Subject: Wearable seat for assembly workers

We make ergonomic aids for factories and sell them through dealers, who fit each unit to its wearer. Customers keep asking for something for staff who work half-crouched at car bodies and machine frames, where no stool will go. We want an unpowered wearable seat: a lower-body exoskeleton on a work vest, which the wearer sits down on wherever he stands. We expect to sell about 100 a year.

It has to carry a wearer of 120 kg, sitting on both legs, at any height from nearly standing down to 105 degrees of knee bend. He sits some 200 times a shift. He must be able to get up, walk a few steps and sit again at the same height without touching a control. If he lets go of the control, or its linkage breaks, the seat must hold. Average pressure under the thighs should stay below 45 kPa.

It should weigh no more than 4 kg and lie flat in a locker 1,250 mm long. One size must suit people of 165 to 190 cm with waists of 850 to 1,100 mm, and leg length must be set without tools. Work shoes are up to 85 mm wide at the heel. The floors are dry painted concrete, indoors, and nothing may scratch them.

The vest should take a radio of 65 x 110 x 15 mm on the chest, small items at the hips and one hand tool with a 10 mm shank. Dealers must be able to replace worn parts of the control with hand tools.

We have milling, turning, sheet metal, welding, sewing and assembly in house. Local suppliers cast, forge, mould, extrude, print, heat-treat and plate.

Regards,
Product manager

The designer's answer:

**What sitting asks of each leg**

A wearer of 120 kg on two legs puts 60 kg, or 590 N, on each. In a deep squat the middle of the seat lies about 0.27 m behind the knee, measured level, so the knee must hold 590 x 0.27 = 160 N m. At 85 degrees of bend, an ordinary working seat, it is about 116 N m. I design for 120 degrees of bend, to leave room beyond the 105 asked. The load runs from thigh rest to thigh frame, knee, shank and floor. The vest and hip carry only the legs, about 2 kg each.

**Holding the knee at any height**

A ratchet at the knee would give steps in seat height, and at a 20 mm radius its tooth would take 160 / 0.02 = 8 kN. A bought locking gas strut holds anywhere. Its valve is shut unless pressed, so a released trigger or a broken wire leaves the knee locked. I take a 25 mm tube with a 10 mm rod, 55 mm of stroke and a 10 kN lock.

The strut could push straight on the shank. With 51 mm of stroke over 120 degrees, and its arm biased toward the deep squat, it would have about 22 mm of leverage there and only 8 mm near the straight leg. The squat would then cost 7.3 kN, and 1 mm of play near standing would be 7 degrees of knee.

A four-bar evens this out. The strut acts on a lever pivoted 33 mm ahead of the knee, and an 88 mm link ties the lever's tail to the rear of the shank. The lever turns 96 degrees for the knee's 120. The strut's effective arm is about 16 mm when straight, 29 mm at 85 degrees and 28 mm at 120. Its load is 116 / 0.029 = 4.0 kN at 85 degrees and 160 / 0.0276 = 5.8 kN at 120.

A four-bar can snap through. Lever tail and link together reach 146 + 88 = 234 mm, and their end pins are never more than 227.5 mm apart. The link therefore stays at least 27 degrees from its dead centre.

**Walking with the height kept**

Unlocking the strut to stand up would lose the height and occupy a hand. Instead the strut stays locked, and an acetal piston on its tail slides out of a closed bore in the strut holder. Rising from 120 degrees needs 51 mm, and the travel is 52 mm. At full travel 35 mm of piston is still in the bore, so no gap opens for a finger. On sitting, the piston lands on a polyurethane disc. The price is that a walking knee can bend only as far as it did on the seat, so steps after a high seat are stiff.

**A knee without a through pin**

The strut's eye passes within a few millimetres of the knee axis, so no pin can run across. Each side gets a 16 mm stub in 42CrMo4, hardened and ground. Its 12 mm spigot is pressed into the thigh plate, and an M6 screw in a steel nut behind draws its shoulder onto the plate. At 85 degrees the link carries about 2.0 kN. Added to the 590 N from the floor and shared evenly by two sides, that is at most 1.3 kN on a dry bush 16 mm in bore and 5 mm long: 16 MPa.

**Frame, lever and shank**

Thigh plates, lever and link are 7075-T6. At 100 products a year they are milled from plate and bar, with no tooling to pay back, and the pivot bores are reamed. The plates are hollowed to 2.5 mm webs where they carry little. The lever is 22 mm wide at its head, to straddle the release head, and 10 mm at its tail, to enter the link's fork. I estimate its peak stress at 225 MPa, still to be tested, against a yield near 500 MPa.

The shank housing is 6061-T6, milled from solid. Its fork takes the knee and its round socket takes a bonded 35 mm tube.

**Fitting 165 to 190 cm**

The thigh has four settings 14 mm apart. Two sprung buttons pin a slider to the plates, and finger and thumb press them together. The seat is screwed to this slider. If it sat on the frame, the longest setting would leave it 42 mm too near the knee.

The shank has five settings 19 mm apart: a 25 mm tube slides in the 35 mm one on acetal guides, held by a 6 mm index plunger. The pin bears on a 1.5 mm wall with 590 / (6 x 1.5) = 66 MPa, against a yield of about 275 MPa for 6061-T6. At the shortest setting the inner tube stands 71 mm out of the outer one, which puts the knee joint 487 to 563 mm above the floor. With 33 mm it would reach only 525 mm, some 40 mm too low for the tallest wearer in shoes. From hip ball to floor the straight leg measures 795 to 913 mm.

**Seat, hip and foot**

The thigh rest is a ribbed box printed in PA12, a shape that would need a complicated mould for 200 pieces a year. It is 150 mm wide and 114 mm long, about 158 cm2 with its round corners, so the pressure is 590 / 0.0158 = 37 kPa. Its upper part slopes 24 degrees to form a shelf under the buttock.

Each leg hangs from a webbing loop behind the belt, through a bought ball joint, so the hip follows the wearer in every direction.

The moulded rubber sole is as wide as the metal foot. With the leg leaning 30 degrees, the metal stays 9 mm off the floor. A heel stirrup, 96 mm wide inside, makes the foot follow the shoe.

**Triggers and cables**

A small bar hangs from the right hip pocket, with one trigger for each leg. A trigger pulls 10 mm of wire over 35 degrees. The release lever needs 8 mm and the rest covers stretch. The casings run inside the vest, where each has a spare bight in a flat pocket. I estimate that it pays out 200 mm and that the worst pose takes 185. A margin of 15 mm is too thin for an estimate, so it has to be measured before release at the worst bend of hip and knee, with the longest thigh and the hip strap let right down, and the bight lengthened if it falls short. A screw nipple at the release head lets a dealer change the wire with hand tools.

**Vest**

The vest is woven nylon, cut flat and sewn, with stock webbing and bought buckles. The chest pouch is 78 mm wide and 20 mm deep. Each hip has a pocket, and a loop beside the right one takes a tool.

**Order of assembly**

The vest is sewn complete before metal comes near it. Bushes and knee nuts are pressed in. The strut joins its holder and lever, and the thigh plates close round lever, slider and spacers. The shank goes over the frame's ears, then come knee stubs and link. Each leg is pinned into its hip strap, and the cables are routed and adjusted last. Changing a strut means opening the thigh frame.

**Check against the brief**

- 120 kg on both legs: met for the strut's lock, with 5.8 kN on 10 kN. Not shown for the zinc release head, which takes the same 5.8 kN and has to be worked out. By estimate the lever sees 225 MPa against a yield near 500, and the printed seat at most 19 MPa against a strength of about 45. Proof load to be tested.
- 105 degrees of bend at any height: met, 120.
- Rise, walk and sit at the same height: met after seats of about 60 degrees of bend or more, with 52 mm of travel for 51 needed. Missed after higher seats, where the locked strut keeps the knee from swinging far enough for a normal step. To step freely he must first pull the triggers, bend past 60 degrees and let go, which loses the height. The buyer must say whether that will do, or whether a catch that frees the lifted leg has to be developed.
- Holds when released or broken: met for trigger and cable.
- 45 kPa: met, 37 kPa as an average.
- 4 kg: missed. Vest 0.55 kg and two legs of 2.02 kg make about 4.6 kg, and the stronger strut and leg parts will add to that. I see no cheap way down to 4 kg, so the buyer must say what weight he accepts.
- 1,250 mm locker: met with the knees bent 50 degrees, the legs turned aside to lie flat and the stirrups tilted up. Straight legs make about 1.27 m at the shortest setting and 1.39 m at the longest. The bend takes 563 x (1 - cos 50) = 201 mm off the longest and the foot's breadth gives some 30 mm back, which leaves 1.22 m.
- 165 to 190 cm: met by calculation for the height of the knee, otherwise to be tested. Knee height is about 0.285 of stature, or 470 to 540 mm, and a shoe's sole of about 25 mm makes that 495 to 565 mm. The joint stands 487 to 563 mm high in steps of 19 mm, so it is at most 10 mm off.
- Waist 850 to 1,100 mm: met, 750 to 1,230.
- Length set without tools: met for the shank. The thigh buttons must be pressed some 3 mm below the plate's recess with bare fingers, which is to be tested.
- 85 mm shoe: met in width, 91 mm between the rivet heads. The stirrup's strap has its buckle under the shoe, just ahead of the heel, and whether it stays off the floor is to be tested.
- Floor: no metal touches at 30 degrees of lean. Grip and marking to be tested.
- Radio, small items and tool: met. The pouch is 78 x 129 x 20 mm for a radio of 65 x 110 x 15 mm, the hip pockets are 45 mm deep, and the loop leaves about 12 mm for the 10 mm shank.
- Control parts replaced with hand tools: met for trigger and wire. A new casing's ferrule must be drawn through the sewn loops, which is to be tested. The release head hangs on a pin pressed into the lever, inside the thigh frame, and a way for dealers to drive that out by hand has to be worked out.
- 200 sits a shift: open. Fatigue has to be worked out for the lever, at its estimated 225 MPa, and for the other loaded parts; wear to be tested.

Two weak spots remain. All the weight on one leg in the deepest squat would ask 11.6 kN of the strut, more than its lock, so the wearer must sit on both. He will shift his weight all the same and could fall, so the strut needs a lock rated well above 11.6 kN, and if its tube is thicker than 25 mm, the thigh plates must move apart. Every part from thigh rest to sole, the strut's holder, acetal piston and release head included, has to be worked out for 1,180 N on one leg, which adds weight. Near the ends of the hip's swing, the seat or strut holder pushes the vest's cloth aside, so the vest's lower edge must be recut to clear them before release.

Not yet in the model that follows:
- Stronger strut and leg parts: hold up release, and any trial with a wearer.
- A release head that dealers can change with hand tools: holds up release.
- The vest's recut lower edge: holds up release.
- Whatever the buyer decides on weight and walking: his answers are needed before release.

design.py (build123d, millimetres) builds the pieces and their assembly, and ends with product, the parts list, where each made piece names the folder of its shop programs. Its other words: bodies: what moves as one, the first standing still; joins: how the copies of a body hold; joints: a tree, each at 0 in the pose drawn; stops: copies that meet at the end of a range; loops: pins that close a linkage; couples: gears, screws, belts and cables; springs: their two ends; cables: drawn only; order: each copy with the way it comes from, and how far; show: about six seconds of the product at work; stands: false if it is held, hung or bolted down; yearly: how many are made in a year; spec: the ratings, loads, sizes and flows of such a product; drives: what moves each axis; tools: tool points with their payload. Part 1 of 4:

FILE: design.py
"""Wearable seat: an unpowered lower-body exoskeleton on a vest. Each knee is held by a locking gas strut through a four-bar."""
from collections import namedtuple
from functools import cache
from itertools import accumulate
from math import acos, asin, atan2, ceil, cos, degrees, dist, hypot, radians, sin, tan

from build123d import *


# ---- Pivots. Leg pieces lie in XY with the knee axis along Z, +X forward and +Y up the link.
LEAD = 0.3                      # lead-in of bores and shaft ends
PIN, PIN_PLAY, PIN_THREAD = 8, 0.04, 5
LONG_PIN, SHORT_PIN, PIN_TAPPED = 40, 18, 11  # tapped for ISO 7380 M5 screws
BUSH_WALL, BUSH_PRESS = 1, 0.04  # wrapped dry bushes, ISO 3547
SIDE_PLAY, RELIEF, CLOSE_PLAY, DOWEL_PRESS = 0.3, 1.6, 0.03, 0.03
KNEE_PIN, KNEE_SPIGOT, KNEE_PRESS, KNEE_BUSH_L, KNEE_FLANGE, KNEE_RECESS, KNEE_PROUD = 16, 12, 0.03, 5, 19, 20, 0.5  # a stub whose flange, sunk in the cheek, keeps the bush in
KNEE_SCREW, KNEE_SCREW_L, KNEE_CLEAR, KNEE_NUT, KNEE_NUT_T, KNEE_BARREL, KNEE_BARREL_BORE, KNURL_PRESS = 6, 14, 6.6, 18, 2.5, 9, 9.3, 0.06  # ISO 7380 M6, into a flanged steel nut behind the ear
KNEE_RANGE = 120

# ---- Thigh frame, from the knee
LEVER_PIVOT, STRUT_PIVOT = (33, 0), (21, 270)
FRAME_OUT, FRAME_IN, EAR_OUT, EAR_IN, STRUT_BOSS_IN = 22, 14.5, 18.7, 11.3, 7.3  # widths across the leg
EAR_R, NOSE_R, STRUT_LUG_R, BOSS_D, BOSS_TOP, BUMPER_D, BUMPER_T = 12, 15, 10, 21, 25, 28, 3
SHOULDER_D = 27  # behind the rubber ring: the metal stop, 1 degree past the straight knee
HEEL, HEEL_R = (-7, 18.9), 2.5
FRAME = [(0, 0), (48, 0), (49, 137, 10), (79, 145, 6), (79, 211, 20), (53, 270, 10), (53, 280, 3), (21, 280), (15, 262), (27, 254, 20), (24, 195, 60), (21, 29, 6), (-7, 21.4), (-7.7, 17)]
EAR_STEP = [(-30, -30), (70, -30), (70, 23), (15, 23, 8), (-2, 18.5, 2), (-5, 30), (-30, 30)]
THIN_WEB, SPACER_BOSS = 2.5, 11  # hollows in the inner face, where the plate carries little
WING_HOLLOW = [(30, 157, 4), (52, 157, 4), (56, 130), (90, 130), (90, 275), (56, 275), (56, 179, 4), (37, 179, 3), (37, 200, 3), (31, 200, 3)]
EAR_HOLLOW = [(11, -7, 3), (20, -8, 3), (20, 19, 4), (-2, 15, 2.6), (11, 7, 8)]
KNEE_PAD_TOP, STRUT_ROOM = 28, 13
STRUT_RELIEF = [(-6, 32), (13, 8, 3), (27, 8, 3), (27, 32)]  # the tube of a strut that is locked short comes down here when the knee straightens
RAIL_SLOT = [(29.5, 29, 5), (42, 29, 5), (43, 150, 5), (31.5, 150, 5)]
WING_WINDOW = [(55, 162, 4), (72, 166, 4), (72, 192, 4), (64, 199, 4), (66, 222, 4), (55, 249, 2.7)]
SPACERS = [(71, 156), (72, 205)]
SPACER_D, SPACER_THREAD, SPACER_TAPPED, SPACER_CLEAR, SPACER_SINK = 8, 4, 11, 4.5, 9.2
STRAP_SPIGOT, STRAP_FLANGE, STRAP_FLANGE_T = 7, 13, 1  # collars trap the webbing, so that the screws clamp metal
PIN_RECESS = {LEVER_PIVOT: 15, STRUT_PIVOT: 13}

# ---- Thigh length: a slider carries the seat and the hip, and a sprung button pins it to each plate
SLIDER_X, SLIDER_W, SLIDER_TOP, SLIDER_STEM, TONGUE_W, TONGUE_L, GROOVE_DEPTH, SLIDE_PLAY = 45, 14, 86, 11, 12, 44, 2.5, 0.2
SLIDER_WINDOW = (48, 40, 7.4)  # middle, length, width
SLIDER_POCKETS, SLIDER_POCKET, SLIDER_FLOOR, POCKET_CORNER = (13.5, -14.5), (13, 21), 2, 4.2  # in the front face; the upper one takes the seat's tenon
SEAT_FLANGE, SEAT_FLANGE_T, SEAT_SCREWS, SEAT_SCREW_Z, SEAT_SCREW, SEAT_SCREW_L, SEAT_CLEAR = 61, 4, (31, 55), 9.5, 4, 12, 4.5  # ISO 4762 M4, into heat-set inserts
THIGH_HOLE, THIGH_STEP, THIGH_SETTINGS, THIGH_RECESS, RECESS_W, THIGH_SINK = 207, 14, 4, 2, 14.5, 10.4  # finger and thumb follow the buttons into the countersinks
BUTTON_NOSE, BUTTON_D, BUTTON_L, BUTTON_OUT, BUTTON_DOME, BUTTON_STEM, BUTTON_STEM_L, BUTTON_TRAVEL = 8, 9.4, 6, 4.5, 2.5, 4, 4, 4.8
SPRING_D, SPRING_WIRE, SPRING_COILS, SPRING_FREE, SPRING_BORE = 5.8, 0.6, 11, 27, 6.3

# ---- Hip: the leg hangs by a forked eye in a loop of webbing behind the belt, and swivels on a ball joint
HIP_U, HIP_V, HIP_BALL_DROP, HIP_PITCH, HIP_TILT, HIP_LEAN = 88, 24, 30, (-12, 80), 25, 30
HIP_PIN, EYE_W, EYE_GAP, EYE_T, EYE_STEM, EYE_DROP, EYE_FORK = 5, 36, 27, 10, 12, 19, 7
Ball = namedtuple("Ball", "d neck reach collar thread length shell shank rise mouth")  # the socket's lip closes to this angle from its axis
HIP_BALL = Ball(10, 4.5, 15, 10, 6, 10, 15, 10, 11, 58)
ANKLE_BALL = Ball(10, 4, 14, 7, 5, 4.4, 13, 8, 22, 66)
HIP_SOCKET_THREAD, SLIDER_TAPPED = 7, 15

# ---- Four-bar: the lever from its pivot, the link from the lug
STRUT_EYE, LEVER_TIP = (-13, -32), (-55, -135)
LEVER_W, LEVER_TAIL, LEVER_STEP, LEVER_BLEND, HUB_R, EYE_R, TIP_R = 22, 10, -63, 10, 9, 10, 8
LEVER = [(5, -25, 60), (5, -71, 30), (-51, -138.5), (-59, -131), (-20.5, -69, 40), (-22.9, -33), (-20, -24.9), (-HUB_R, -10, 20), (-HUB_R, 0)]
HEAD_POCKETS = [(-3.5, -58, -9, 11.4), (-7, -23, 6, 15.8)]   # floor, from, to, width: room for the release head's eye and for its body
LINK_L, LINK_TOP_R, LINK_FOOT_R, LINK_WAIST, LINK_SHOULDER, LINK_FORK = 88, 10, 9, 9, 21, 11
LINK_HOLLOW, LINK_HOLLOW_W, LINK_WEB = (26, 72), 12, 2  # a pocket that opens toward the shank

# ---- Locking gas strut, release head and holder, from the head's eye
STRUT_D, STRUT_ROD, STRUT_STROKE, STRUT_FROM, STRUT_L, STRUT_STUD, STRUT_STUD_L = 25, 10, 55, 96, 125, 8, 8.5  # ordered to length, with the stock ends: rod M10 x 1, tail stud M8
HEAD_BASE, HEAD_D, HEAD_T, HEAD_EYE_R, HEAD_NECK, HEAD_CABLE, ROD_END = 27, 15, 11, 8, 12, 18, 19  # stock release head with an 8 mm eye
RELEASE_PIVOT, RELEASE_SWING = (7, 13), 18  # 8 mm of wire press the valve pin 2.2 mm
NIPPLE_AT, NIPPLE_D, NIPPLE_L = (-HEAD_CABLE, 6.5), 5, 7  # a screw nipple in the lever's eye clamps the wire
FERRULE_BOSS, FERRULE_BOSS_H, FERRULE_THREAD_L, FERRULE_HEX, FERRULE_HEX_L, FERRULE_D, FERRULE_L = 8, 3, 5, 7, 3, 6, 12  # a ferrule is crimped on the casing and screwed into the head, M5
ROD_THREAD_L, ROD_NUT, ROD_NUT_L, ROD_WASHER_T, BUMP_D, BUMP_L = 18, 16, 5, 2, 20, 13  # the tube lands on the bump stop 2 mm before the deep squat and 6 mm before the strut would bottom
GUIDE_SLEEVE, GUIDE_SLEEVE_BORE, GUIDE_SLEEVE_L = 8, 5.3, 10  # ties hold these sleeves on the strut and on its holder, and the casing slides through them
HOLDER_COLLAR, HOLDER_COLLAR_L, HOLDER_D, HOLDER_HEAD, HOLDER_FLATS, HOLDER_FLAT_FROM, HOLDER_OVER = 30, 35, 28, 26, 14, 13, 32
HOLDER_WINDOW, HOLDER_WINDOW_W, HOLDER_TIE, TIE_W = (8, 28), 11, 16, 3.5  # above the pin
HOLDER_BORE, HOLDER_SOCKET, HOLDER_FLOOR_T, HOLDER_BUSH_L, BUFFER_D, BUFFER_T, VENT = 25.6, 28, 3, 12, 24, 2, 2
# From any seat the wearer rises and walks with the strut locked: a piston on its tail draws out of the holder's closed bore, and lands on a buffer when he sits.
# The piston fills the holder's mouth over the whole travel, so no gap opens for a finger
FREE_TRAVEL, SLIDE_D, SLIDE_TAPPED, SLIDE_HOLLOW = 52, 25.4, 12, 14
KEEP_SCREW, KEEP_SCREW_L, KEEP_AT, KEEP_PLAY = 3, 5, 2.5, 0.4  # its tip runs in a groove of the piston, and keeps that from turning or coming out

# ---- Shank housing, from the knee
SHANK_X, HOUSING_D, CHEEK_IN, CHEEK_OUT, CHEEK_R, CHEEK_CORNER, HOUSING_WALL = 23, 40, 19, 25, 13, -39, 2.5
BLEND_FROM, BLEND_TO, MOUTH, SOCKET_DEPTH = -85, -150, -220, 60
BLEND_R = (0.5, 19)
FORK_END, WINDOW_W, WINDOW_END, POCKET_R, HOLLOW_D, HOLLOW_END = -124, 22, -156, 6.5, 34, -100
FORK = [(40, CHEEK_IN), (-16, CHEEK_IN), (-22, CHEEK_OUT - HOUSING_WALL, POCKET_R), (BLEND_FROM, CHEEK_OUT - HOUSING_WALL, POCKET_R), (FORK_END, 14.5, POCKET_R)]  # by (y, z)
LUG_PIN, LUG_R, LUG_TOP, LUG_FLOOR, RIB_FILLET = (-14, -194), 15, -171, 2, 2.5

# ---- Telescope, along Z from the lower tube's end, +X to the outer side
TUBE_D, TUBE_WALL, TUBE_END = 35, 1.5, -366
INNER_D, INNER_WALL, INNER_L, INNER_OUT = 25, 1.5, 262, 71  # the knee joint stands 487 to 563 mm high, for wearers in shoes
SHANK_STEP, SHANK_SETTINGS, INDEX_Z, INDEX_PLAY = 19, 5, 17, 0.3
INDEX_PIN, INDEX_LIFT, INDEX_THREAD, INDEX_THREAD_L = 6, 7, 10, 7  # mini index plunger, M10 x 1
SADDLE_W, SADDLE_T, SADDLE_BOSS, SADDLE_Z, SADDLE_SCREWS = 24, 2.5, 17, (3, 121), (62, 103)
SADDLE_TOP = TUBE_D / 2 - TUBE_WALL + INDEX_THREAD_L  # the plunger's nose stands in the tube's wall
STRIP_W, STRIP_T, STRIP_END, STRIP_BOSS, STRIP_TOP = 11, 2.2, 7, 8, 20  # a nut strip inside the tube, whose bosses dowel the saddle
THUMB_D, THUMB_H, THUMB_THREAD, THUMB_THREAD_L, THUMB_CLEAR, GUIDE_DOG = 14, 3.5, 5, 9.8, 5.3, 4
GUIDE_L, GUIDE_FLANGE, GUIDE_FLANGE_T, GUIDE_PLAY, PISTON_L, PISTON_SPIGOT, PISTON_PIN = 26, 36, 3, 0.3, 10, 9, 3  # guides inside the tube
GRUB, LONG_GRUB, GRUB_ANGLES, GUIDE_GRUB_Z, PLUG_GRUB_Z = 3, 8, (60, 180, 300), 11, 5

# ---- Foot, down from the inner tube's end
PLUG_FLANGE, PLUG_L, STEM_THREAD, STEM_THREAD_L, JOURNAL, STEM_HEX, STEM_HEX_L, STEM_RELIEF = 5, 18, 8, 11, 9, 11, 9, 2
PILOT_L, PILOT_THREAD, PILOT_THREAD_L, PILOT_RELIEF = 13, 6, 9, 1.5  # the journal runs on into the plug and takes the bending there
COLLAR_D, COLLAR_H, COLLAR_PLAY = 18, 8, 0.6
FOOT_D, FOOT_H, FOOT_DOME, FOOT_SPIGOT, FOOT_SPIGOT_L = 35, 14, 13, 20, 4
SOLE_RIM, TREAD_D, TREAD_T, TREAD_CUP, TREAD_CUP_DEPTH, SOLE_R = 8, 28, 5, 14, 3, 2  # rubber to the foot's full width: at 30 degrees of lean the metal stays 9 mm off the floor

# ---- Stirrup, from the rivets: +X to the heel, +Y along the arch
BAND_T, BAND_W, STIRRUP_HALF, HEEL_REACH, ARCH_RISE, BAND_R = 2, 19, 48, 80, 67, 38  # for a work shoe
BACKING_T, BACKING_W, BACKING_L = 1, 16, 80  # a spring strip inside the heel band takes the ball joint's screw
SIDE_PLATE = [(-9.5, 12, 5), (-32, 10, 5), (-47, -33, 4), (-24, -52, 4), (20, -31, 4), (9.5, -16, 10)]
SHOE_STRAP_AT, SHOE_STRAP_ANGLE, SHOE_STRAP_HALF, RIVET = (-10, -33), -45, 58, 4

# ---- Thigh rest and cuff
WING_X, WING_KINK, WING_SLOPE = 79.2, 211, 24  # the seat follows the wing: its upper part is a shelf under the buttock, square to the load at 90 degrees
REST_Y, REST_W, REST_CORNER, REST_BEND, REST_T, PAD_T = (172, 280), 150, 38, 60, 2.5, 10  # at the shortest thigh
RIB_H, RIB_T, RIB_FLAT, RIBS = 11, 2, 32, (6, 18, 30, 45, 60, 75, 90, 105)  # along the seat
BOX_H, BOX_LOW, BOX_STEP, BOX_T, BOX_HALF, BOX_LOW_HALF, POWDER_HOLE = 10.2, 7.2, 30, 2.2, 54, 38, 5  # a second skin closes the ribs into a box, which is lower over the cuff's anchor
KEEL_FROM, KEEL_TOE, KEEL_WALL, TENON_L = 211, 75, 5, 5
ANCHOR_Y, ANCHOR_W, ANCHOR_FROM, ANCHOR_X, CUFF_SEAM = 173, 50, 17, 81, 45
CUFF_H, CUFF_L, CUFF_T, CUFF_FROM, LEG_STRAP_X, LEG_STRAP_FROM, LEG_STRAP_L = 120, 190, 3, 32, 83, 140, 460
TAIL_SEAM, TAIL_R, TAIL_PITCH, TAIL_HALF_TURNS, RING_L, RING_TAB_L = 16, 20, 1.7, 19, 15, 27

# ---- Vest: X across, Y up, Z forward. Cloth lies on courses: steps of a length, or of (radius, degrees).
CLOTH, WEB, TAPE, BELT_T, BINDING_W, BUTT = 1, 1.5, 1, 2, 9, 0.5
ALLOWANCE, FOLD_R, CLIP_GAP, SKIN, ROLL_PITCH = 10, 1, 1.5, 0.5, 2.2  # seam allowances are turned in, and clipped along curves
NARROW_WEB, WEB_W, WIDE_WEB = 15, 25, 38  # stock webbing widths
SEAM_W, SEAM_DEPTH, CHANNEL_V = 0.5, 0.25, 88  # a row of stitches draws the cloth in
BUCKLE_L, WAIST_BUCKLE_L, BUCKLE_BAR, LOCK_L, STRAP_BAR, TAB_BAR, GLIDE_L = 48, 72, 7, 26, -1, 7, 20  # where the webbing turns: from a buckle's end, and from a ladder lock's middle
BELT_TAIL, WAIST_TAIL, SHOULDER_TAIL, SHOE_TAIL = 220, 100, 150, 70  # spare webbing: the belt fits 750 to 1,230 mm, the vest lets out 160 round and 110 in height
BELT_W, BELT_V, BELT_INSIDE, BELT_ARC, BELT_RISE, BELT_BACK, BELT_BACK_V = 50, 31, 4, 16, (110, 270), 10, 63  # an inner belt, which rises toward the back
BELT_LOOP_S, BACK_PAD_L, BACK_PAD_T, HITCH_L, HIP_STRAP_V = 90, 240, 6, 120, (195, 235)
VEST_FRONT, VEST_BACK, CHEST_R, FLANK_R, BACK_R, CHEST_ARC = 145, -40, 335, 100, 50, 24
FRONT = [(27, -5, 6), (250, 0, 8), (250, 88, 25), (207, 132, 80), (168, 168, 60), (148, 228, 80), (129, 262, 60), (128, 338), (29, 338), (17, 240, 200), (17, 150, 200), (27, 70, 200)]
BACK_HALF = [(140, -12, 200), (218, 0, 8), (218, 98, 25), (170, 155, 80), (148, 235, 100), (139, 275, 60), (141, 430, 8), (68, 460, 12), (30, 452, 120)]
SHOULDER_AT, SHOULDER_SLOPE, YOKE_LEAN, YOKE_KINK, FLAP_W, FLAP_END, KEEPER_AT = (108, 458), 20, 35, 344, 82, -60, -32
CHEST_S, CHEST_TAPE, LINK_W = 79, (80, 45, 314), 73
POUCH_W, POUCH_V, POUCH_MOUTH, POUCH_DEPTH, POUCH_FLAP_END, POUCH_BUCKLE_V = 78, (146, 287), 275, 20, 212, 223
POCKET_S, POCKET_V, POCKET_DEPTH, ROOF_S, FLAP_ROOF_V = (54, 208), (6, 51), 15, (78, 182), 62
POCKET_TAPE_S, POCKET_TAPE_V, POCKET_TAPE_W = (50, 110), 42, 15  # hook and loop under the flap
TOOL_LOOP_S, TOOL_LOOP_V = (36.5, 53.5), 36
CHEST_V, SIDE_STRAP_V, SIDE_STRAP_U, WAIST_STRAP_V, ARMHOLE_V = 227, 173, 181, 71, 85
BIGHT_U, BIGHT_V, BIGHT_R, BIGHT_ROOM, CABLE_POCKET_V = 88, 130, 42, 5, (70, 178)  # each cable's spare length stands in a pocket inside the back
CABLE_LOOP_W, BACK_LOOPS, FLANK_LOOP = 8, [(BIGHT_R - BIGHT_U, 60), (BIGHT_R + BIGHT_U, 26), (-37, 14)], (220, 27, 20)  # sewn loops hold the casings: places, and the last one's slant

# ---- Control bar, from its middle
BAR_D, BAR_WALL, BAR_L, BAR_SCREW_X = 16, 1.5, 108, 49
BAR_HANGER_X, BAR_HANG, HANGER_LAP, BAR_SWING = 14, 60, 7, 90
TRIGGER_AT, TRIGGER_T, TRIGGER_SWING, TRIGGER_NIPPLE, TRIGGER_HUB, GRIP_W = (34, -16), 7, 35, (4, -16), 6, 14  # it pulls 10 mm: 8 for the release, 2 for the cable's give
TRIGGER = [(-4, 4), (-27, -27, 1.5), (-23, -30, 1.5), (-5.5, -12, 4), (-1, -20.5, 3), (9, -20.5, 3), (TRIGGER_HUB, 0)]
TRIGGER_PIN, TRIGGER_PIN_HEAD, CLIP_GROOVE, CLIP_T = 4, 8, 3.2, 0.6  # E-clip DIN 6799
HOUSING_END, BAR_PLUG_L, BAR_PILOT = 56, 10, 24
ADJUSTER, ADJUSTER_L, ADJUSTER_IN, ADJUSTER_HEAD, INSERT_L = 5, 16, 10, 10, 8  # stock cable adjuster, M5 x 16, in a heat-set insert
CABLE_D, WIRE_D, BARREL_D = 4.6, 1.25, 4  # stock casing and pull wire; the wire has a barrel nipple at the trigger, and its plain end is threaded through from there

# ---- Pose
VEST_AT, VEST_TILT, VEST_YAW = (95, 856.4), 19, -4
BAR_S, BAR_AT, BAR_TILT = 57, (-48, -27), -35
Pose = namedtuple("Pose", "name side spread swivel thigh knee shank collar stirrup")
POSES = [Pose("right", 1, 11.5, 19, 0, 66, 0, 10, (20, 4)), Pose("left", -1, 15.5, 5, 3, 49, 1, 15, (15, 27))]


# ======== Sketch helpers
def outline(*corners):
    """A face through corners (x, y) or (x, y, radius)."""
    face = Face(Wire.make_polygon([c[:2] for c in corners]))
    for c in corners:
        if len(c) > 2:
            face = face.fillet_2d(c[2], [face.vertices().sort_by_distance((*c[:2], 0))[0]])
    return face if face.normal_at().Z > 0 else -face


def section(*corners):
    """Half the section of a round piece, by (radius, z)."""
    return Plane.XZ * outline(*corners)


def polar(r, angle, centre=(0, 0)):
    return centre[0] + r * cos(radians(angle)), centre[1] + r * sin(radians(angle))


def bearing(a, b):
    return degrees(atan2(b[1] - a[1], b[0] - a[0]))


def tangent(centre, r, point, hand):
    """Where a line from the point touches the circle."""
    return polar(r, bearing(centre, point) + hand * degrees(acos(r / dist(centre, point))), centre)


def rod(d, z0, z1, lead=0.0):
    """A round along Z. A positive lead flares its ends (a bore), a negative one chamfers them (a pin)."""
    r, c = d / 2, abs(lead)
    sides = [(r + lead, z0), (r, z0 + c), (r, z1 - c), (r + lead, z1)] if lead else [(r, z0), (r, z1)]
    return Solid.revolve(section((0, z0), *sides, (0, z1)), 360, Axis.Z)


def radial(z, angle=0):
    """A place on the Z axis whose own Z points outward."""
    return Rot(0, 0, angle) * Pos(0, 0, z) * Rot(0, 90, 0)


def frame(origin, x, z):
    return Plane(origin=origin, x_dir=x, z_dir=z).location


FLIP = Rot(0, 180, 0)
Z_UP = Rot(-90, 0, 0)  # Z along +Y


# ======== Cloth helpers: a flat pattern is laid on a course, X along it, Y across, Z outward
def span(step):
    return step[0] * radians(abs(step[1])) if isinstance(step, tuple) else step


def length(course):
    return sum(map(span, course))


def spot(course, s, lift=0.0):
    """The place at s along a course."""
    at = Location()
    for step in course:
        run = min(s, span(step))
        if isinstance(step, tuple):
            r = step[0] if step[1] > 0 else -step[0]
            at = at * Pos(0, 0, -r) * Rot(0, degrees(run / r), 0) * Pos(0, 0, r)
        else:
            at = at * Pos(run, 0, 0)
        s -= run
    return at * Pos(s, 0, lift)


def run_of(course, s0, s1):
    """The steps of a course from s0 to s1."""
    steps = []
    for step, end in zip(course, accumulate(map(span, course))):
        run = min(s1, end) - max(s0, end - span(step))
        if run > 1e-6:
            steps.append((step[0], step[1] * run / span(step)) if isinstance(step, tuple) else run)
    return steps


def parallel(course, lift):
    return [(step[0] + (lift if step[1] > 0 else -lift), step[1]) if isinstance(step, tuple) else step for step in course]


def bight(outward=True, thick=WEB, angle=180):
    """The turn of webbing round a bar."""
    return (2 * thick, -angle) if outward else (thick, angle)


def doubled(course, tail, outward=True, thick=WEB):
    """A course that turns round an adjuster's bar at its end, and runs back along itself."""
    back = parallel(run_of(course, length(course) - tail, length(course)), 4 * thick if outward else -2 * thick)
    return [*course, bight(outward, thick), *[(step[0], -step[1]) if isinstance(step, tuple) else step for step in reversed(back)]]


def rolled(r, half_turns, way, pitch=ROLL_PITCH):
    return [(r - k * pitch / 2, way * 180) for k in range(half_turns)]


def through(*corners):
    """The start and the course through corners (x, z) and (x, z, radius)."""
    ways = [bearing(a, b) for a, b in zip(corners, corners[1:])]
    turns = [(a - b + 180) % 360 - 180 for a, b in zip(ways, ways[1:])]
    cut = [0, *(c[2] * tan(radians(abs(t) / 2)) for c, t in zip(corners[1:], turns)), 0]
    course = []
    for k, (a, b) in enumerate(zip(corners, corners[1:])):
        course += [dist(a[:2], b[:2]) - cut[k] - cut[k + 1], *([(b[2], turns[k])] if k < len(turns) else [])]
    return Pos(corners[0][0], 0, corners[0][1]) * Rot(0, -ways[0], 0), course


def wrapped(face, middle, r, lift, half):
    """A flat face on a cylinder of radius r that touches it along x = middle."""
    def seen(p):
        return Vector((r + lift) * sin((p.X - middle) / r), p.Y, -2 * abs(r))

    def wire(flat):
        square = lambda e: e.geom_type == GeomType.LINE and min(e.bounding_box().size.X, e.bounding_box().size.Y) < 1e-5
        return Wire([Edge.make_line(seen(e @ 0), seen(e @ 1)) if square(e) else Edge.make_spline([seen(e @ (k / 10)) for k in range(11)]) for e in flat.edges()])

    box, sweep = face.bounding_box(), half / r * 1.05
    arc = Edge.make_three_point_arc(*[((r + lift) * sin(a), box.min.Y - 1, (r + lift) * cos(a) - r) for a in (-sweep, 0, sweep)])
    prism = Solid.extrude(Face(wire(face.outer_wire()), [wire(w) for w in face.inner_wires()]), (0, 0, 4 * abs(r)))
    return (Face.extrude(arc, (0, box.size.Y + 2, 0)) & prism).faces()


Cut = namedtuple("Cut", "flat course lift thick seams", defaults=[()])


def draped(cut):
    """The solid of a flat pattern that lies on its course."""
    box, faces, s0 = cut.flat.bounding_box(), [], 0.0
    for step in cut.course:
        parts = ceil(abs(step[1]) / 100) if isinstance(step, tuple) else 1
        for _ in range(parts):
            run = span(step) / parts
            if s0 < box.max.X - 1e-4 and s0 + run > box.min.X + 1e-4:
                strip = outline((s0, box.min.Y - 1), (s0 + run, box.min.Y - 1), (s0 + run, box.max.Y + 1), (s0, box.max.Y + 1))
                for face in (cut.flat & strip).faces():
                    if isinstance(step, tuple):
                        r = step[0] if step[1] > 0 else -step[0]
                        faces += [spot(cut.course, s0 + run / 2) * f for f in wrapped(face, s0 + run / 2, r, cut.lift, run / 2)]
                    else:
                        faces.append(spot(cut.course, s0, cut.lift) * Pos(-s0, 0, 0) * face)
            s0 += run
    under = faces[0] if len(faces) == 1 else Shell(faces)
    s, y, _ = cut.flat.edges().sort_by(SortBy.LENGTH)[-1] @ 0.5
    probe = spot(cut.course, s, cut.lift + cut.thick / 4) * Pos(0, y, 0)
    near = under.faces().sort_by_distance(probe.position)[0]
    outward = near.normal_at(near.closest_points(probe.position)[0]).dot(Plane(probe).z_dir) > 0
    return Solid.thicken(under, cut.thick if outward else -cut.thick)


def cloth(cut):
    with BuildPart() as part:
        add(draped(cut))
        for seam in cut.seams:
            add(draped(Cut(seam, cut.course, cut.lift + cut.thick - SEAM_DEPTH, 2 * SEAM_DEPTH)), mode=Mode.SUBTRACT)
    return part.part


def band(s0, s1, w, y=0, r=0):
    """A strip from s0 to s1."""
    with BuildSketch() as flat:
        with Locations(((s0 + s1) / 2, y)):
            RectangleRounded(s1 - s0, w, r) if r else Rectangle(s1 - s0, w)
    return flat.sketch.face()


def webbing(course, w=WEB_W):
    return Cut(band(0, length(course), w), course, 0, WEB)


def stitches(*places, w=WEB_W):
    """Rows across a strap."""
    return [band(s, s + SEAM_W, w - 2) for s in places]


def bridge(wide, high, thick):
    """The start and the course of a strip that is sewn down at both sides of a tunnel."""
    foot = wide / 2 + 2 * thick + ALLOWANCE
    return through((-foot, 0), (-wide / 2, 0, 2 * thick), (-wide / 2, high, thick), (wide / 2, high, thick), (wide / 2, 0, 2 * thick), (foot, 0))


Binding = namedtuple("Binding", "panel flat w")


def binding(cut, w=BINDING_W, open_at=None, within=None):
    """Tape that is folded round a panel's cut edge and stitched through, w wide on each face."""
    edge = cut.flat.outer_wire()
    flat = Face(edge.offset_2d(TAPE), [edge.offset_2d(-w, kind=Kind.INTERSECTION)])
    return Binding(cut, (flat - open_at if open_at else flat & within if within else flat).face(), w)


def bound(tape):
    panel = tape.panel
    with BuildPart() as part:
        add(draped(Cut(tape.flat, [*panel.course, 2 * TAPE], panel.lift - TAPE, panel.thick + 2 * TAPE)))
        add(draped(panel), mode=Mode.SUBTRACT)
    return part.part


Gusset = namedtuple("Gusset", "floor tabs")


def gusset(corners, plain=()):
    """A flat panel within corners that run anticlockwise. Each edge but the plain ones has a tab of seam allowance: its place, X outward, and its width."""
    ways = [bearing(a, b) for a, b in zip(corners, [*corners[1:], corners[0]])]
    turns = [(way - before + 180) % 360 - 180 for way, before in zip(ways, [ways[-1], *ways])]
    floor = [polar((FOLD_R + CLOTH) / cos(radians(turn / 2)), way + 90 - turn / 2, c) for c, way, turn in zip(corners, ways, turns)]
    edges = [edge for k, edge in enumerate(zip(floor, [*floor[1:], floor[0]])) if k not in plain]
    return Gusset(floor, [(Pos((a[0] + b[0]) / 2, (a[1] + b[1]) / 2) * Rot(0, 0, bearing(a, b) - 90), dist(a, b) - 2 * CLIP_GAP) for a, b in edges])


def folded(panel):
    out = FOLD_R + CLOTH
    fold = section((-CLOTH / 2, 0), (out, 0, out), (out, ALLOWANCE), (FOLD_R, ALLOWANCE), (FOLD_R, CLOTH, FOLD_R), (-CLOTH / 2, CLOTH))
    with BuildPart() as part:
        extrude(outline(*panel.floor), amount=CLOTH)
        for at, wide in panel.tabs:
            extrude(at * fold, amount=wide / 2, both=True)
    return part.part


def other_hand(cut):
    if isinstance(cut, Gusset):
        return Gusset([(-x, y) for x, y in cut.floor], [(across(at), wide) for at, wide in cut.tabs])
    if isinstance(cut, Binding):
        return cut._replace(panel=other_hand(cut.panel), flat=cut.flat.mirror(Plane.XZ))
    return cut._replace(flat=cut.flat.mirror(Plane.XZ), seams=[seam.mirror(Plane.XZ) for seam in cut.seams])


def across(at):
    """The same place on the vest's other side."""
    p = Plane(at)
    return frame(*[(-v.X, v.Y, v.Z) for v in (p.origin, p.x_dir, p.z_dir)])


def xz(at):
    return at.position.X, at.position.Z


# ======== Linkage
Linkage = namedtuple("Linkage", "lever link eye strut reach")


def linkage(knee):
    """At a bend of the knee: the lever's angle on the thigh, the link's on the shank, the strut's eye, angle and pin distance."""
    pivot, arm = polar(LEVER_PIVOT[0], knee), hypot(*LEVER_TIP)
    base = dist(LUG_PIN, pivot)
    link = bearing(LUG_PIN, pivot) + degrees(acos((LINK_L ** 2 + base ** 2 - arm ** 2) / (2 * LINK_L * base)))
    lever = (bearing(pivot, polar(LINK_L, link, LUG_PIN)) - bearing((0, 0), LEVER_TIP) - knee + 180) % 360 - 180
    eye = polar(hypot(*STRUT_EYE), bearing((0, 0), STRUT_EYE) + lever, LEVER_PIVOT)
    return Linkage(lever, link - 90, eye, bearing(eye, STRUT_PIVOT) - 90, dist(eye, STRUT_PIVOT))


HOLDER_FROM = STRUT_FROM + STRUT_L - HOLDER_SOCKET
HOLDER_PIN = linkage(0).reach - HOLDER_FROM
HOLDER_L, HOLDER_FLOOR = HOLDER_PIN + HOLDER_OVER, round(HOLDER_PIN - HOLDER_FLAT_FROM - HOLDER_FLOOR_T, 1)
SLIDE_L = HOLDER_FLOOR - BUFFER_T - HOLDER_SOCKET
THIGH_HOLES = [(SLIDER_X, THIGH_HOLE + k * THIGH_STEP) for k in range(THIGH_SETTINGS)]
THIGH_TRAVEL, SHANK_TRAVEL = THIGH_STEP * (THIGH_SETTINGS - 1), SHANK_STEP * (SHANK_SETTINGS - 1)
GROOVE_FLOOR = FRAME_IN + GROOVE_DEPTH
TUBE_L, SOCKET_D = MOUTH + SOCKET_DEPTH - TUBE_END, TUBE_D + 0.2
TUBE_BORE, INNER_BORE = TUBE_D - 2 * TUBE_WALL, INNER_D - 2 * INNER_WALL
INDEX_HOLES = [INNER_OUT + INDEX_Z + k * SHANK_STEP for k in range(SHANK_SETTINGS)]
GUIDE_SLOT = (INNER_OUT + SADDLE_SCREWS[1], INNER_OUT + SADDLE_SCREWS[1] + SHANK_TRAVEL)
FORK_GAP = LEVER_TAIL + 2 * SIDE_PLAY
BUSH_D = PIN + 2 * BUSH_WALL
SHANK_REAR, SHANK_FRONT = SHANK_X - HOUSING_D / 2, SHANK_X + HOUSING_D / 2


# ======== Thigh
@cache
def make_near_thigh_plate():
    mid_hole = (SLIDER_X, THIGH_HOLE + THIGH_TRAVEL / 2)
    chin = -90 - degrees(asin((NOSE_R - EAR_R) / LEVER_PIVOT[0]))
    with BuildPart() as part:
        with BuildSketch(Plane.XY.offset(STRUT_BOSS_IN)):
            add(outline(*FRAME, tangent((0, 0), EAR_R, FRAME[-1], 1)))
            add(outline(polar(EAR_R, chin), polar(NOSE_R, chin, LEVER_PIVOT), LEVER_PIVOT, (0, 0)))
            for centre, r in (((0, 0), EAR_R), (LEVER_PIVOT, NOSE_R), (STRUT_PIVOT, STRUT_LUG_R), (HEEL, HEEL_R)):
                with Locations(centre):
                    Circle(r)
            add(outline(*RAIL_SLOT), mode=Mode.SUBTRACT)
            add(outline(*WING_WINDOW), mode=Mode.SUBTRACT)
        extrude(amount=FRAME_OUT - STRUT_BOSS_IN)
        # inner face: room for the strut, less the knee pad and the boss at the holder
        with BuildSketch(Plane.XY.offset(FRAME_IN)):
            add(outline((-30, KNEE_PAD_TOP), (100, KNEE_PAD_TOP), (100, 300), (-30, 300)))
            with Locations(STRUT_PIVOT):
                Circle(STRUT_LUG_R - 1, mode=Mode.SUBTRACT)
        extrude(amount=-FRAME_IN, mode=Mode.SUBTRACT)
        extrude(band(-30, 70, 2 * KNEE_PAD_TOP), amount=EAR_IN, dir=(0, 0, 1), mode=Mode.SUBTRACT)
        with BuildSketch(Plane.XY.offset(FRAME_IN)):
            with Locations(mid_hole):
                SlotOverall(TONGUE_L + THIGH_TRAVEL + 0.1, TONGUE_W + SLIDE_PLAY, rotation=90)
        extrude(amount=GROOVE_DEPTH, mode=Mode.SUBTRACT)
        with BuildSketch() as hollow:
            add(outline(*WING_HOLLOW))
            with Locations(*SPACERS):
                Circle(SPACER_BOSS / 2, mode=Mode.SUBTRACT)
        extrude(hollow.sketch, amount=FRAME_OUT - THIN_WEB, mode=Mode.SUBTRACT)
        extrude(outline(*EAR_HOLLOW), amount=EAR_OUT - THIN_WEB, mode=Mode.SUBTRACT)
        extrude(outline(*STRUT_RELIEF), amount=STRUT_ROOM, mode=Mode.SUBTRACT)
        # outer face: the ear that lies inside the shank's cheek, and the bumper's boss
        extrude(Pos(0, 0, EAR_OUT) * outline(*EAR_STEP), amount=FRAME_OUT, mode=Mode.SUBTRACT)
        with Locations(LEVER_PIVOT):
            add([rod(SHOULDER_D, EAR_OUT, FRAME_OUT), rod(BOSS_D, FRAME_OUT, BOSS_TOP)])
        with BuildSketch(Plane.XY.offset(FRAME_OUT - THIGH_RECESS)):
            with Locations(mid_hole):
                SlotCenterToCenter(THIGH_TRAVEL, RECESS_W, rotation=90)
        extrude(amount=THIGH_RECESS, mode=Mode.SUBTRACT)
        for (centre, recess), inner in zip(PIN_RECESS.items(), (EAR_IN, STRUT_BOSS_IN)):
            with Locations(centre):
                add([rod(recess, LONG_PIN / 2, BOSS_TOP), rod(PIN, inner, LONG_PIN / 2, LEAD)], mode=Mode.SUBTRACT)
        add([rod(KNEE_NUT, EAR_IN, EAR_IN + KNEE_NUT_T), rod(KNEE_SPIGOT, EAR_IN + KNEE_NUT_T, EAR_OUT, LEAD)], mode=Mode.SUBTRACT)
        with Locations(*[(*p, FRAME_OUT - THIGH_RECESS) for p in THIGH_HOLES]):
            CounterSinkHole(BUTTON_NOSE / 2 + 0.05, THIGH_SINK / 2, FRAME_OUT - FRAME_IN, 90)
        with Locations(SPACERS[0]):
            add(rod(SPACER_CLEAR, FRAME_IN, FRAME_OUT), mode=Mode.SUBTRACT)
        with Locations((*SPACERS[1], FRAME_OUT)):
            CounterSinkHole(SPACER_CLEAR / 2, SPACER_SINK / 2, FRAME_OUT - FRAME_IN, 90)
    return part.part


@cache
def make_far_thigh_plate():
    with BuildPart() as part:
        add(make_near_thigh_plate())
        mirror(about=Plane.XY, mode=Mode.REPLACE)
    return part.part


@cache
def make_spacer():
    with BuildPart() as part:
        add(rod(SPACER_D, -FRAME_IN, FRAME_IN, -LEAD))
        for end in (Location(), FLIP):
            add(end * rod(SPACER_THREAD, FRAME_IN - SPACER_TAPPED, FRAME_IN), mode=Mode.SUBTRACT)
    return part.part


STRAP_COLLAR = [(STRAP_SPIGOT / 2, 0), (STRAP_SPIGOT / 2, 2 * WEB), (STRAP_FLANGE / 2, 2 * WEB), (STRAP_FLANGE / 2, 2 * WEB + STRAP_FLANGE_T)]


@cache
def make_strap_collar():
    with BuildPart() as part:
        revolve(section((0, 0), *STRAP_COLLAR, (0, STRAP_COLLAR[-1][1])), Axis.Z)
        Hole(SPACER_CLEAR / 2)
    return part.part


@cache
def make_knee_bumper():
    with BuildPart() as part:
        with BuildSketch():
            Circle(BUMPER_D / 2)
            Circle(BOSS_D / 2, mode=Mode.SUBTRACT)
        extrude(amount=BUMPER_T)
    return part.part


SLIDER_FACE, SLIDER_HALF, BUTTON_FLOOR = SLIDER_W / 2, FRAME_IN - SLIDE_PLAY, GROOVE_FLOOR - BUTTON_L - BUTTON_TRAVEL
SEAT_SCREWS_AT = [Pos(SLIDER_FACE, y, way * SEAT_SCREW_Z) * Rot(0, -90, 0) for y in SEAT_SCREWS for way in (1, -1)]  # Z to the rear


def slider_pocket(y, play=0.0):
    return Plane.YZ.offset(SLIDER_FACE) * band(y - SLIDER_POCKET[0] / 2 + play, y + SLIDER_POCKET[0] / 2 - play, SLIDER_POCKET[1] - 2 * play, r=POCKET_CORNER - play)


@cache
def make_thigh_slider():
    tongue_top, end = GROOVE_FLOOR - SLIDE_PLAY, TONGUE_L / 2 + 2
    heel = SLIDER_FACE - SEAT_FLANGE_T
    with BuildPart() as part:
        extrude(outline((-SLIDER_FACE, 0), (SLIDER_FACE, 0), (SLIDER_FACE, SLIDER_TOP, 1), (-SLIDER_FACE, SLIDER_TOP, 1)), amount=SLIDER_STEM / 2, both=True)
        # the guide, and the flange to which the seat is screwed
        extrude(outline((-SLIDER_FACE, -end, 3), (SLIDER_FACE, -end, 3), (SLIDER_FACE, SEAT_FLANGE, 1), (heel, SEAT_FLANGE, 1), (heel, end, 3.2), (-SLIDER_FACE, end, 3)), amount=SLIDER_HALF, both=True)
        with BuildSketch():
            SlotOverall(TONGUE_L, TONGUE_W, rotation=90)
        extrude(amount=tongue_top, both=True)
        middle, long, wide = SLIDER_WINDOW
        with BuildSketch():
            with Locations((heel - wide / 2, middle)):
                SlotOverall(long, wide, rotation=90)
        extrude(amount=tongue_top, both=True, mode=Mode.SUBTRACT)
        for y in SLIDER_POCKETS:
            extrude(slider_pocket(y), amount=SLIDER_W - SLIDER_FLOOR, dir=(-1, 0, 0), mode=Mode.SUBTRACT)
        add([rod(SPRING_BORE, -BUTTON_FLOOR, BUTTON_FLOOR), *[side * rod(BUTTON_D + 0.1, BUTTON_FLOOR, tongue_top) for side in (Location(), FLIP)]], mode=Mode.SUBTRACT)
        add([at * rod(SEAT_CLEAR, 0, SEAT_FLANGE_T) for at in SEAT_SCREWS_AT], mode=Mode.SUBTRACT)
        add(Z_UP * rod(HIP_BALL.thread, SLIDER_TOP - SLIDER_TAPPED, SLIDER_TOP), mode=Mode.SUBTRACT)
    return part.part


BUTTON_FOOT = -BUTTON_L - BUTTON_STEM_L
BUTTON = [(0, BUTTON_FOOT), (BUTTON_STEM / 2, BUTTON_FOOT), (BUTTON_STEM / 2, -BUTTON_L), (BUTTON_D / 2, -BUTTON_L), (BUTTON_D / 2, 0),
          (BUTTON_NOSE / 2, 0), (BUTTON_NOSE / 2, BUTTON_OUT, BUTTON_DOME), (0, BUTTON_OUT)]
SPRING_FITTED = 2 * (GROOVE_FLOOR - BUTTON_L)


@cache
def make_thigh_button():
    with BuildPart() as part:
        revolve(section(*BUTTON), Axis.Z)
    return part.part


@cache
def make_button_spring():
    with BuildPart() as part:
        add(rod(SPRING_D, 0, SPRING_FITTED))
        Hole(SPRING_D / 2 - SPRING_WIRE)
    return part.part


SEAT_X = WING_X + RIB_H
SEAT_KINK = WING_KINK + RIB_H * tan(radians(WING_SLOPE / 2))
SEAT_START, SEAT = through((REST_Y[0], SEAT_X), (SEAT_KINK, SEAT_X, REST_BEND), (REST_Y[1], SEAT_X - (REST_Y[1] - SEAT_KINK) * tan(radians(WING_SLOPE))))
SEAT_AT = frame((0, 0, 0), (0, 1, 0), (1, 0, 0)) * SEAT_START
SEAT_SHELL = Cut(band(0, length(SEAT), REST_W, r=REST_CORNER), SEAT, 0, REST_T)
ON_SLIDER = Pos(*THIGH_HOLES[0])  # the seat is drawn in the thigh's coordinates at the shortest setting


def along_seat(s0, s1, *corners):
    """A section, by (across, height), that follows the seat from s0 to s1."""
    stops = [s0, *(s for s in accumulate(map(span, SEAT)) if s0 < s < s1), s1]
    runs = [[(SEAT_AT * spot(SEAT, s)).position for s in (a, (a + b) / 2, b)] for a, b in zip(stops, stops[1:])]
    path = [Edge.make_three_point_arc(p, m, q) if (p + q - 2 * m).length > 1e-6 else Edge.make_line(p, q) for p, m, q in runs]
    return Solid.sweep(SEAT_AT * spot(SEAT, s0) * Plane.YZ.location * outline(*corners), Wire(path))


@cache
def make_thigh_rest():
    """A box of two skins on ribs, open at its sides: 590 N stress it to 7 MPa when spread, 11 when 25 mm off centre and 19 on one wing.
    It slides over the plates' edges, on a keel that is screwed to the slider."""
    half, web, face = REST_W / 2, SLIDER_HALF - RIB_T, SLIDER_X + SLIDER_FACE
    deep = lambda s: BOX_LOW if s < BOX_STEP else BOX_H
    under = lambda s, lift: tuple((SEAT_AT * spot(SEAT, s, lift)).position)[:2]
    ends = (RIBS[0] - RIB_T / 2, BOX_STEP - RIB_T / 2, RIBS[-1] + RIB_T / 2)
    with BuildPart() as part:
        for s0, s1 in zip(ends, ends[1:]):
            high = deep(s1 - 1)
            add(along_seat(s0, s1, (-half, 1), (-half, -high / 4), (-RIB_FLAT, -high), (RIB_FLAT, -high), (half, -high / 4), (half, 1)))
        add(SEAT_AT * draped(Cut(band(RIB_T, length(SEAT) - RIB_T, REST_W - 2 * RIB_T, r=REST_CORNER - RIB_T), SEAT, -2 * RIB_H, 3 * RIB_H)), mode=Mode.INTERSECT)
        add(SEAT_AT * draped(SEAT_SHELL))
        extrude(outline((face, KEEL_FROM), (KEEL_TOE, KEEL_FROM), under(BOX_STEP, 1 - BOX_H), under(RIBS[3], -RIB_H / 2), under(ends[-1] - 1, -RIB_H / 2), (face, THIGH_HOLE + SEAT_FLANGE)), amount=SLIDER_HALF, both=True)
        extrude(ON_SLIDER * slider_pocket(SLIDER_POCKETS[0], SLIDE_PLAY), amount=TENON_L, dir=(-1, 0, 0))
        for a, b in zip(RIBS, RIBS[1:]):
            s0, s1, high, skin = a + RIB_T / 2, b - RIB_T / 2, deep(a), BOX_LOW_HALF if a < BOX_STEP else BOX_HALF
            floor = lambda z: BOX_T - high + 0.75 * high * (z - RIB_FLAT) / (half - RIB_FLAT)
            cell = [(SLIDER_HALF, 0), (SLIDER_HALF, BOX_T - high), (RIB_FLAT, BOX_T - high), (skin, floor(skin)), (skin, -RIB_H), (half, -RIB_H), (half, 0)]
            add([along_seat(s0, s1, *[(way * z, h) for z, h in cell]) for way in (1, -1)], mode=Mode.SUBTRACT)
            if b <= RIBS[4]:
                add([along_seat(s0, s1, (-web, 0), (-web, BOX_T - high), (web, BOX_T - high), (web, 0)), SEAT_AT * spot(SEAT, (a + b) / 2) * rod(POWDER_HOLE, -2 * high, -1)], mode=Mode.SUBTRACT)
        extrude(outline((face + 3, KEEL_FROM - 1), (KEEL_TOE - 3, KEEL_FROM - 1), under(RIBS[4] + 5, -BOX_H - 1), (face + 3, THIGH_HOLE + SEAT_SCREWS[0] - 6)), amount=SLIDER_HALF - KEEL_WALL, both=True, mode=Mode.SUBTRACT)
        add([ON_SLIDER * at * rod(SEAT_SCREW + 1, -INSERT_L - 1.5, 0) for at in SEAT_SCREWS_AT], mode=Mode.SUBTRACT)
    return part.part


# ======== Hip
@cache
def make_hip_eye():
    half = [(EYE_STEM / 2, -EYE_DROP), (EYE_W / 2, -EYE_FORK - 2, 4), (EYE_W / 2, EYE_T / 2, 1), (EYE_GAP / 2, EYE_T / 2), (EYE_GAP / 2, -EYE_FORK, 2.6)]
    with BuildPart() as part:
        extrude(outline(*half, *[(-c[0], *c[1:]) for c in reversed(half)]), amount=EYE_T / 2, both=True)
        add([radial(0) * rod(HIP_PIN, -EYE_W, EYE_W), Z_UP * rod(HIP_BALL.thread, -EYE_DROP, 0)], mode=Mode.SUBTRACT)
    return part.part

# ======== Knee
@cache
def make_knee_lever():
    with BuildPart() as part:
        with BuildSketch() as side:
            add(outline(*LEVER, tangent((0, 0), HUB_R, LEVER[0][:2], 1)))
            for centre, r in (((0, 0), HUB_R), (STRUT_EYE, EYE_R), (LEVER_TIP, TIP_R)):
                with Locations(centre):
                    Circle(r)
            fillet(side.vertices().sort_by_distance((*LEVER_TIP, 0))[:2], 8)
        extrude(amount=LEVER_W / 2, both=True)
        for way in (1, -1):  # the head runs out into the tail
            flank = outline((2 * LEVER_TIP[1], way * LEVER_TAIL / 2), (LEVER_STEP, way * LEVER_TAIL / 2, LEVER_BLEND), (LEVER_STEP, way * LEVER_W), (2 * LEVER_TIP[1], way * LEVER_W))
            extrude(Plane.YZ * flank, amount=70, both=True, mode=Mode.SUBTRACT)
        for floor, low, high, wide in HEAD_POCKETS:
            extrude(Plane.YZ.offset(floor) * band(low, high, wide, r=4.2), amount=30, dir=(-1, 0, 0), mode=Mode.SUBTRACT)
        for centre, d, w in (((0, 0), BUSH_D, LEVER_W), (STRUT_EYE, PIN - DOWEL_PRESS, LEVER_W), (LEVER_TIP, BUSH_D, LEVER_TAIL)):
            add(Pos(*centre) * rod(d, -w / 2, w / 2, LEAD), mode=Mode.SUBTRACT)
    return part.part


@cache
def make_knee_link():
    flank = [(LINK_FOOT_R, 0), (LINK_FOOT_R, LINK_SHOULDER + 6, 10), (LINK_WAIST / 2, LINK_SHOULDER + 17, 20), (LINK_WAIST / 2, LINK_L - 15, 12), (8, LINK_L - 6)]
    with BuildPart() as part:
        with BuildSketch():
            add(outline(*flank, *[(-c[0], *c[1:]) for c in reversed(flank)]))
            Circle(LINK_FOOT_R)
            with Locations((0, LINK_L)):
                Circle(LINK_TOP_R)
        extrude(amount=SHORT_PIN / 2, both=True)
        for way in (1, -1):
            extrude(Pos(0, 0, way * LEVER_TAIL / 2) * band(-20, 20, 2 * LINK_SHOULDER), amount=SHORT_PIN, dir=(0, 0, way), mode=Mode.SUBTRACT)
        extrude(band(-20, 20, 2 * LINK_FORK, LINK_L), amount=FORK_GAP / 2, both=True, mode=Mode.SUBTRACT)
        extrude(Plane.YZ.offset(LINK_WEB - LINK_WAIST / 2) * band(*LINK_HOLLOW, LINK_HOLLOW_W, r=POCKET_CORNER), amount=2 * LINK_FOOT_R, dir=(1, 0, 0), mode=Mode.SUBTRACT)
        add(rod(BUSH_D, -LEVER_TAIL / 2, LEVER_TAIL / 2, LEAD), mode=Mode.SUBTRACT)
        add(Pos(0, LINK_L) * rod(PIN, -SHORT_PIN / 2, SHORT_PIN / 2, LEAD), mode=Mode.SUBTRACT)
    return part.part


@cache
def make_long_pin():
    with BuildPart() as part:
        add(rod(PIN - PIN_PLAY, -LONG_PIN / 2, LONG_PIN / 2, -LEAD))
        for end in (Location(), FLIP):
            add(end * rod(PIN_THREAD, LONG_PIN / 2 - PIN_TAPPED, LONG_PIN / 2), mode=Mode.SUBTRACT)
    return part.part


@cache
def make_short_pin():
    with BuildPart() as part:
        add(rod(PIN - PIN_PLAY, -SHORT_PIN / 2, SHORT_PIN / 2, -LEAD))
        Hole(PIN_THREAD / 2)
    return part.part


def threaded_shank(d, top, tip, relief=RELIEF):
    """The flank of a thread from a shoulder at z = top to its tip, with a relief and a chamfer."""
    way, root = (1 if tip > top else -1), d / 2 - 0.1 * d
    return [(root, top), (root, top + way * relief), (d / 2, top + way * relief), (d / 2, tip - way * 0.1 * d), (root, tip)]


NUT_FACE, KNEE_SINK, KNEE_TOP = EAR_IN + KNEE_NUT_T, CHEEK_IN + KNEE_BUSH_L, CHEEK_OUT + KNEE_PROUD
KNEE_R, SPIGOT_R, SPIGOT_END, BARREL_END = (KNEE_PIN - CLOSE_PLAY) / 2, (KNEE_SPIGOT + KNEE_PRESS) / 2, NUT_FACE + 0.4, EAR_OUT - 0.2
KNEE_STUB = [(SPIGOT_R - LEAD, SPIGOT_END), (SPIGOT_R, SPIGOT_END + LEAD), (SPIGOT_R, EAR_OUT), (KNEE_R - LEAD, EAR_OUT), (KNEE_R, EAR_OUT + LEAD), (KNEE_R, KNEE_SINK + SIDE_PLAY),
             (KNEE_FLANGE / 2, KNEE_SINK + SIDE_PLAY), (KNEE_FLANGE / 2, KNEE_TOP - LEAD), (KNEE_FLANGE / 2 - LEAD, KNEE_TOP)]
NUT_R = (KNEE_NUT + KNURL_PRESS) / 2
KNEE_NUT_FLANK = [(KNEE_BARREL / 2 - LEAD, BARREL_END), (KNEE_BARREL / 2, BARREL_END - LEAD), (KNEE_BARREL / 2, NUT_FACE), (NUT_R - LEAD, NUT_FACE), (NUT_R, NUT_FACE - LEAD), (NUT_R, EAR_IN)]


@cache
def make_knee_pin():
    """A stub, because the strut's eye passes across the knee axis. Its spigot is pressed into the ear, and its screw clamps the shoulder with 6.5 kN (7 N m):
    that opens at 20 N m, and sitting down puts 6 N m on it."""
    with BuildPart() as part:
        revolve(section((0, SPIGOT_END), *KNEE_STUB, (0, KNEE_TOP)), Axis.Z)
        add([rod(KNEE_CLEAR, SPIGOT_END, KNEE_TOP), rod(KNEE_BARREL_BORE, SPIGOT_END, CHEEK_IN)], mode=Mode.SUBTRACT)
    return part.part


@cache
def make_knee_nut():
    """Its knurled flange is pressed into the ear from behind, and its barrel reaches into the stub."""
    with BuildPart() as part:
        revolve(section((0, BARREL_END), *KNEE_NUT_FLANK, (0, EAR_IN)), Axis.Z)
        Hole(KNEE_SCREW / 2)
    return part.part


HOLDER_NECK = HOLDER_PIN - HOLDER_FLAT_FROM
HOLDER = [(HOLDER_COLLAR / 2 - LEAD, 0), (HOLDER_COLLAR / 2, LEAD), (HOLDER_COLLAR / 2, HOLDER_COLLAR_L - LEAD), (HOLDER_COLLAR / 2 - LEAD, HOLDER_COLLAR_L), (HOLDER_D / 2, HOLDER_COLLAR_L),
          (HOLDER_D / 2, HOLDER_NECK - 1), (HOLDER_HEAD / 2, HOLDER_NECK), (HOLDER_HEAD / 2, HOLDER_L - 0.5), (HOLDER_HEAD / 2 - 0.5, HOLDER_L)]
KEEP, VENT_AT = radial(HOLDER_SOCKET + KEEP_AT), radial(HOLDER_FLOOR - BUFFER_T - VENT)  # both face the frame


@cache
def make_strut_holder():
    with BuildPart() as part:
        revolve(section((HOLDER_BORE / 2, LEAD), (HOLDER_BORE / 2 + LEAD, 0), *HOLDER, (0, HOLDER_L), (0, HOLDER_FLOOR), (HOLDER_BORE / 2, HOLDER_FLOOR)), Axis.Z)
        with Locations(*[(0, way * (HOLDER_FLATS / 2 + 5), HOLDER_NECK) for way in (1, -1)]):
            Box(HOLDER_COLLAR, 10, HOLDER_L, align=(Align.CENTER, Align.CENTER, Align.MIN), mode=Mode.SUBTRACT)
        with BuildSketch(Plane.XZ):
            with Locations((0, HOLDER_PIN + sum(HOLDER_WINDOW) / 2)):
                SlotOverall(HOLDER_WINDOW[1] - HOLDER_WINDOW[0], HOLDER_WINDOW_W, rotation=90)
        extrude(amount=HOLDER_FLATS, both=True, mode=Mode.SUBTRACT)
        add(Pos(0, 0, HOLDER_PIN) * Z_UP * rod(BUSH_D, -HOLDER_FLATS / 2, HOLDER_FLATS / 2, LEAD), mode=Mode.SUBTRACT)
        add([KEEP * rod(KEEP_SCREW, 0, HOLDER_COLLAR), VENT_AT * rod(VENT, 0, HOLDER_COLLAR)], mode=Mode.SUBTRACT)
    return part.part


GROOVE_END, GROOVE_W, GROOVE_X = KEEP_AT + FREE_TRAVEL + KEEP_SCREW / 2, KEEP_SCREW + KEEP_PLAY, HOLDER_COLLAR / 2 - KEEP_SCREW_L - KEEP_PLAY


@cache
def make_slide_piston():
    """It is screwed onto the strut's tail stud and bears on the tube's end."""
    with BuildPart() as part:
        add(rod(SLIDE_D, 0, SLIDE_L, -LEAD))
        add([rod(STRUT_STUD, 0, SLIDE_TAPPED), rod(SLIDE_HOLLOW, SLIDE_TAPPED, SLIDE_L)], mode=Mode.SUBTRACT)
        with BuildSketch(Plane.YZ.offset(GROOVE_X)):
            SlotOverall(2 * GROOVE_END, GROOVE_W, rotation=90)
        extrude(amount=SLIDE_D, mode=Mode.SUBTRACT)
    return part.part


@cache
def make_strut_buffer():
    with BuildPart() as part:
        add(rod(BUFFER_D, 0, BUFFER_T))
    return part.part


# ======== Shank
@cache
def make_shank_housing():
    corner, waist = (SHANK_FRONT, CHEEK_CORNER), (SHANK_REAR, BLEND_FROM)
    lug_top, lug_foot = (SHANK_REAR, LUG_TOP), (SHANK_REAR, MOUTH)
    with BuildPart() as part:
        with BuildSketch():
            add(outline(waist, (SHANK_FRONT, BLEND_FROM), corner, tangent((0, 0), CHEEK_R, corner, 1), tangent((0, 0), CHEEK_R, waist, -1)))
            Circle(CHEEK_R)
        extrude(amount=CHEEK_OUT, both=True)
        # the square head flows into the round socket
        for y, wide, r in zip((BLEND_FROM, BLEND_TO), (2 * CHEEK_OUT, HOUSING_D), BLEND_R):
            with BuildSketch(Plane.XZ.offset(-y)):
                with Locations((SHANK_X, 0)):
                    RectangleRounded(HOUSING_D, wide, r)
        loft(ruled=True)
        with BuildSketch(Plane.XZ.offset(-BLEND_TO)) as socket:
            with Locations((SHANK_X, 0)):
                RectangleRounded(HOUSING_D, HOUSING_D, BLEND_R[1])
            add(band(SHANK_REAR, SHANK_X, SHORT_PIN))  # a low rib under the lug
            fillet([v for v in socket.vertices() if abs(abs(v.Y) - SHORT_PIN / 2) < 1e-4 and v.X > SHANK_REAR + 1], RIB_FILLET)
        extrude(amount=BLEND_TO - MOUTH)
        with BuildSketch():
            add(outline((SHANK_REAR + 1, MOUTH), (SHANK_REAR + 1, LUG_TOP + 10), (SHANK_REAR, LUG_TOP + 10), (*lug_top, 6.5), tangent(LUG_PIN, LUG_R, lug_top, 1), tangent(LUG_PIN, LUG_R, lug_foot, -1), lug_foot))
            with Locations(LUG_PIN):
                Circle(LUG_R)
        extrude(amount=SHORT_PIN / 2, both=True)
        extrude(band(-40, LUG_FLOOR, 80, LUG_PIN[1]), amount=FORK_GAP / 2, both=True, mode=Mode.SUBTRACT)
        # the fork for the thigh's ears, and the window through which the lever comes out
        for floor, opening in ((SHANK_FRONT - HOUSING_WALL, outline(*FORK, *[(c[0], -c[1], *c[2:]) for c in reversed(FORK)])), (SHANK_X, band(WINDOW_END, 40, WINDOW_W, r=POCKET_R))):
            extrude(Plane.YZ.offset(floor) * opening, amount=70, dir=(-1, 0, 0), mode=Mode.SUBTRACT)
        with Locations(Pos(SHANK_X, 0) * Z_UP):
            add([rod(HOLLOW_D, MOUTH, HOLLOW_END), rod(SOCKET_D, MOUTH, MOUTH + SOCKET_DEPTH)], mode=Mode.SUBTRACT)
        add([rod(KNEE_PIN + 2 * BUSH_WALL, -KNEE_SINK, KNEE_SINK, LEAD), *[side * rod(KNEE_RECESS, KNEE_SINK, CHEEK_OUT) for side in (Location(), FLIP)]], mode=Mode.SUBTRACT)
        add(Pos(*LUG_PIN) * rod(PIN, -SHORT_PIN / 2, SHORT_PIN / 2, LEAD), mode=Mode.SUBTRACT)
    return part.part
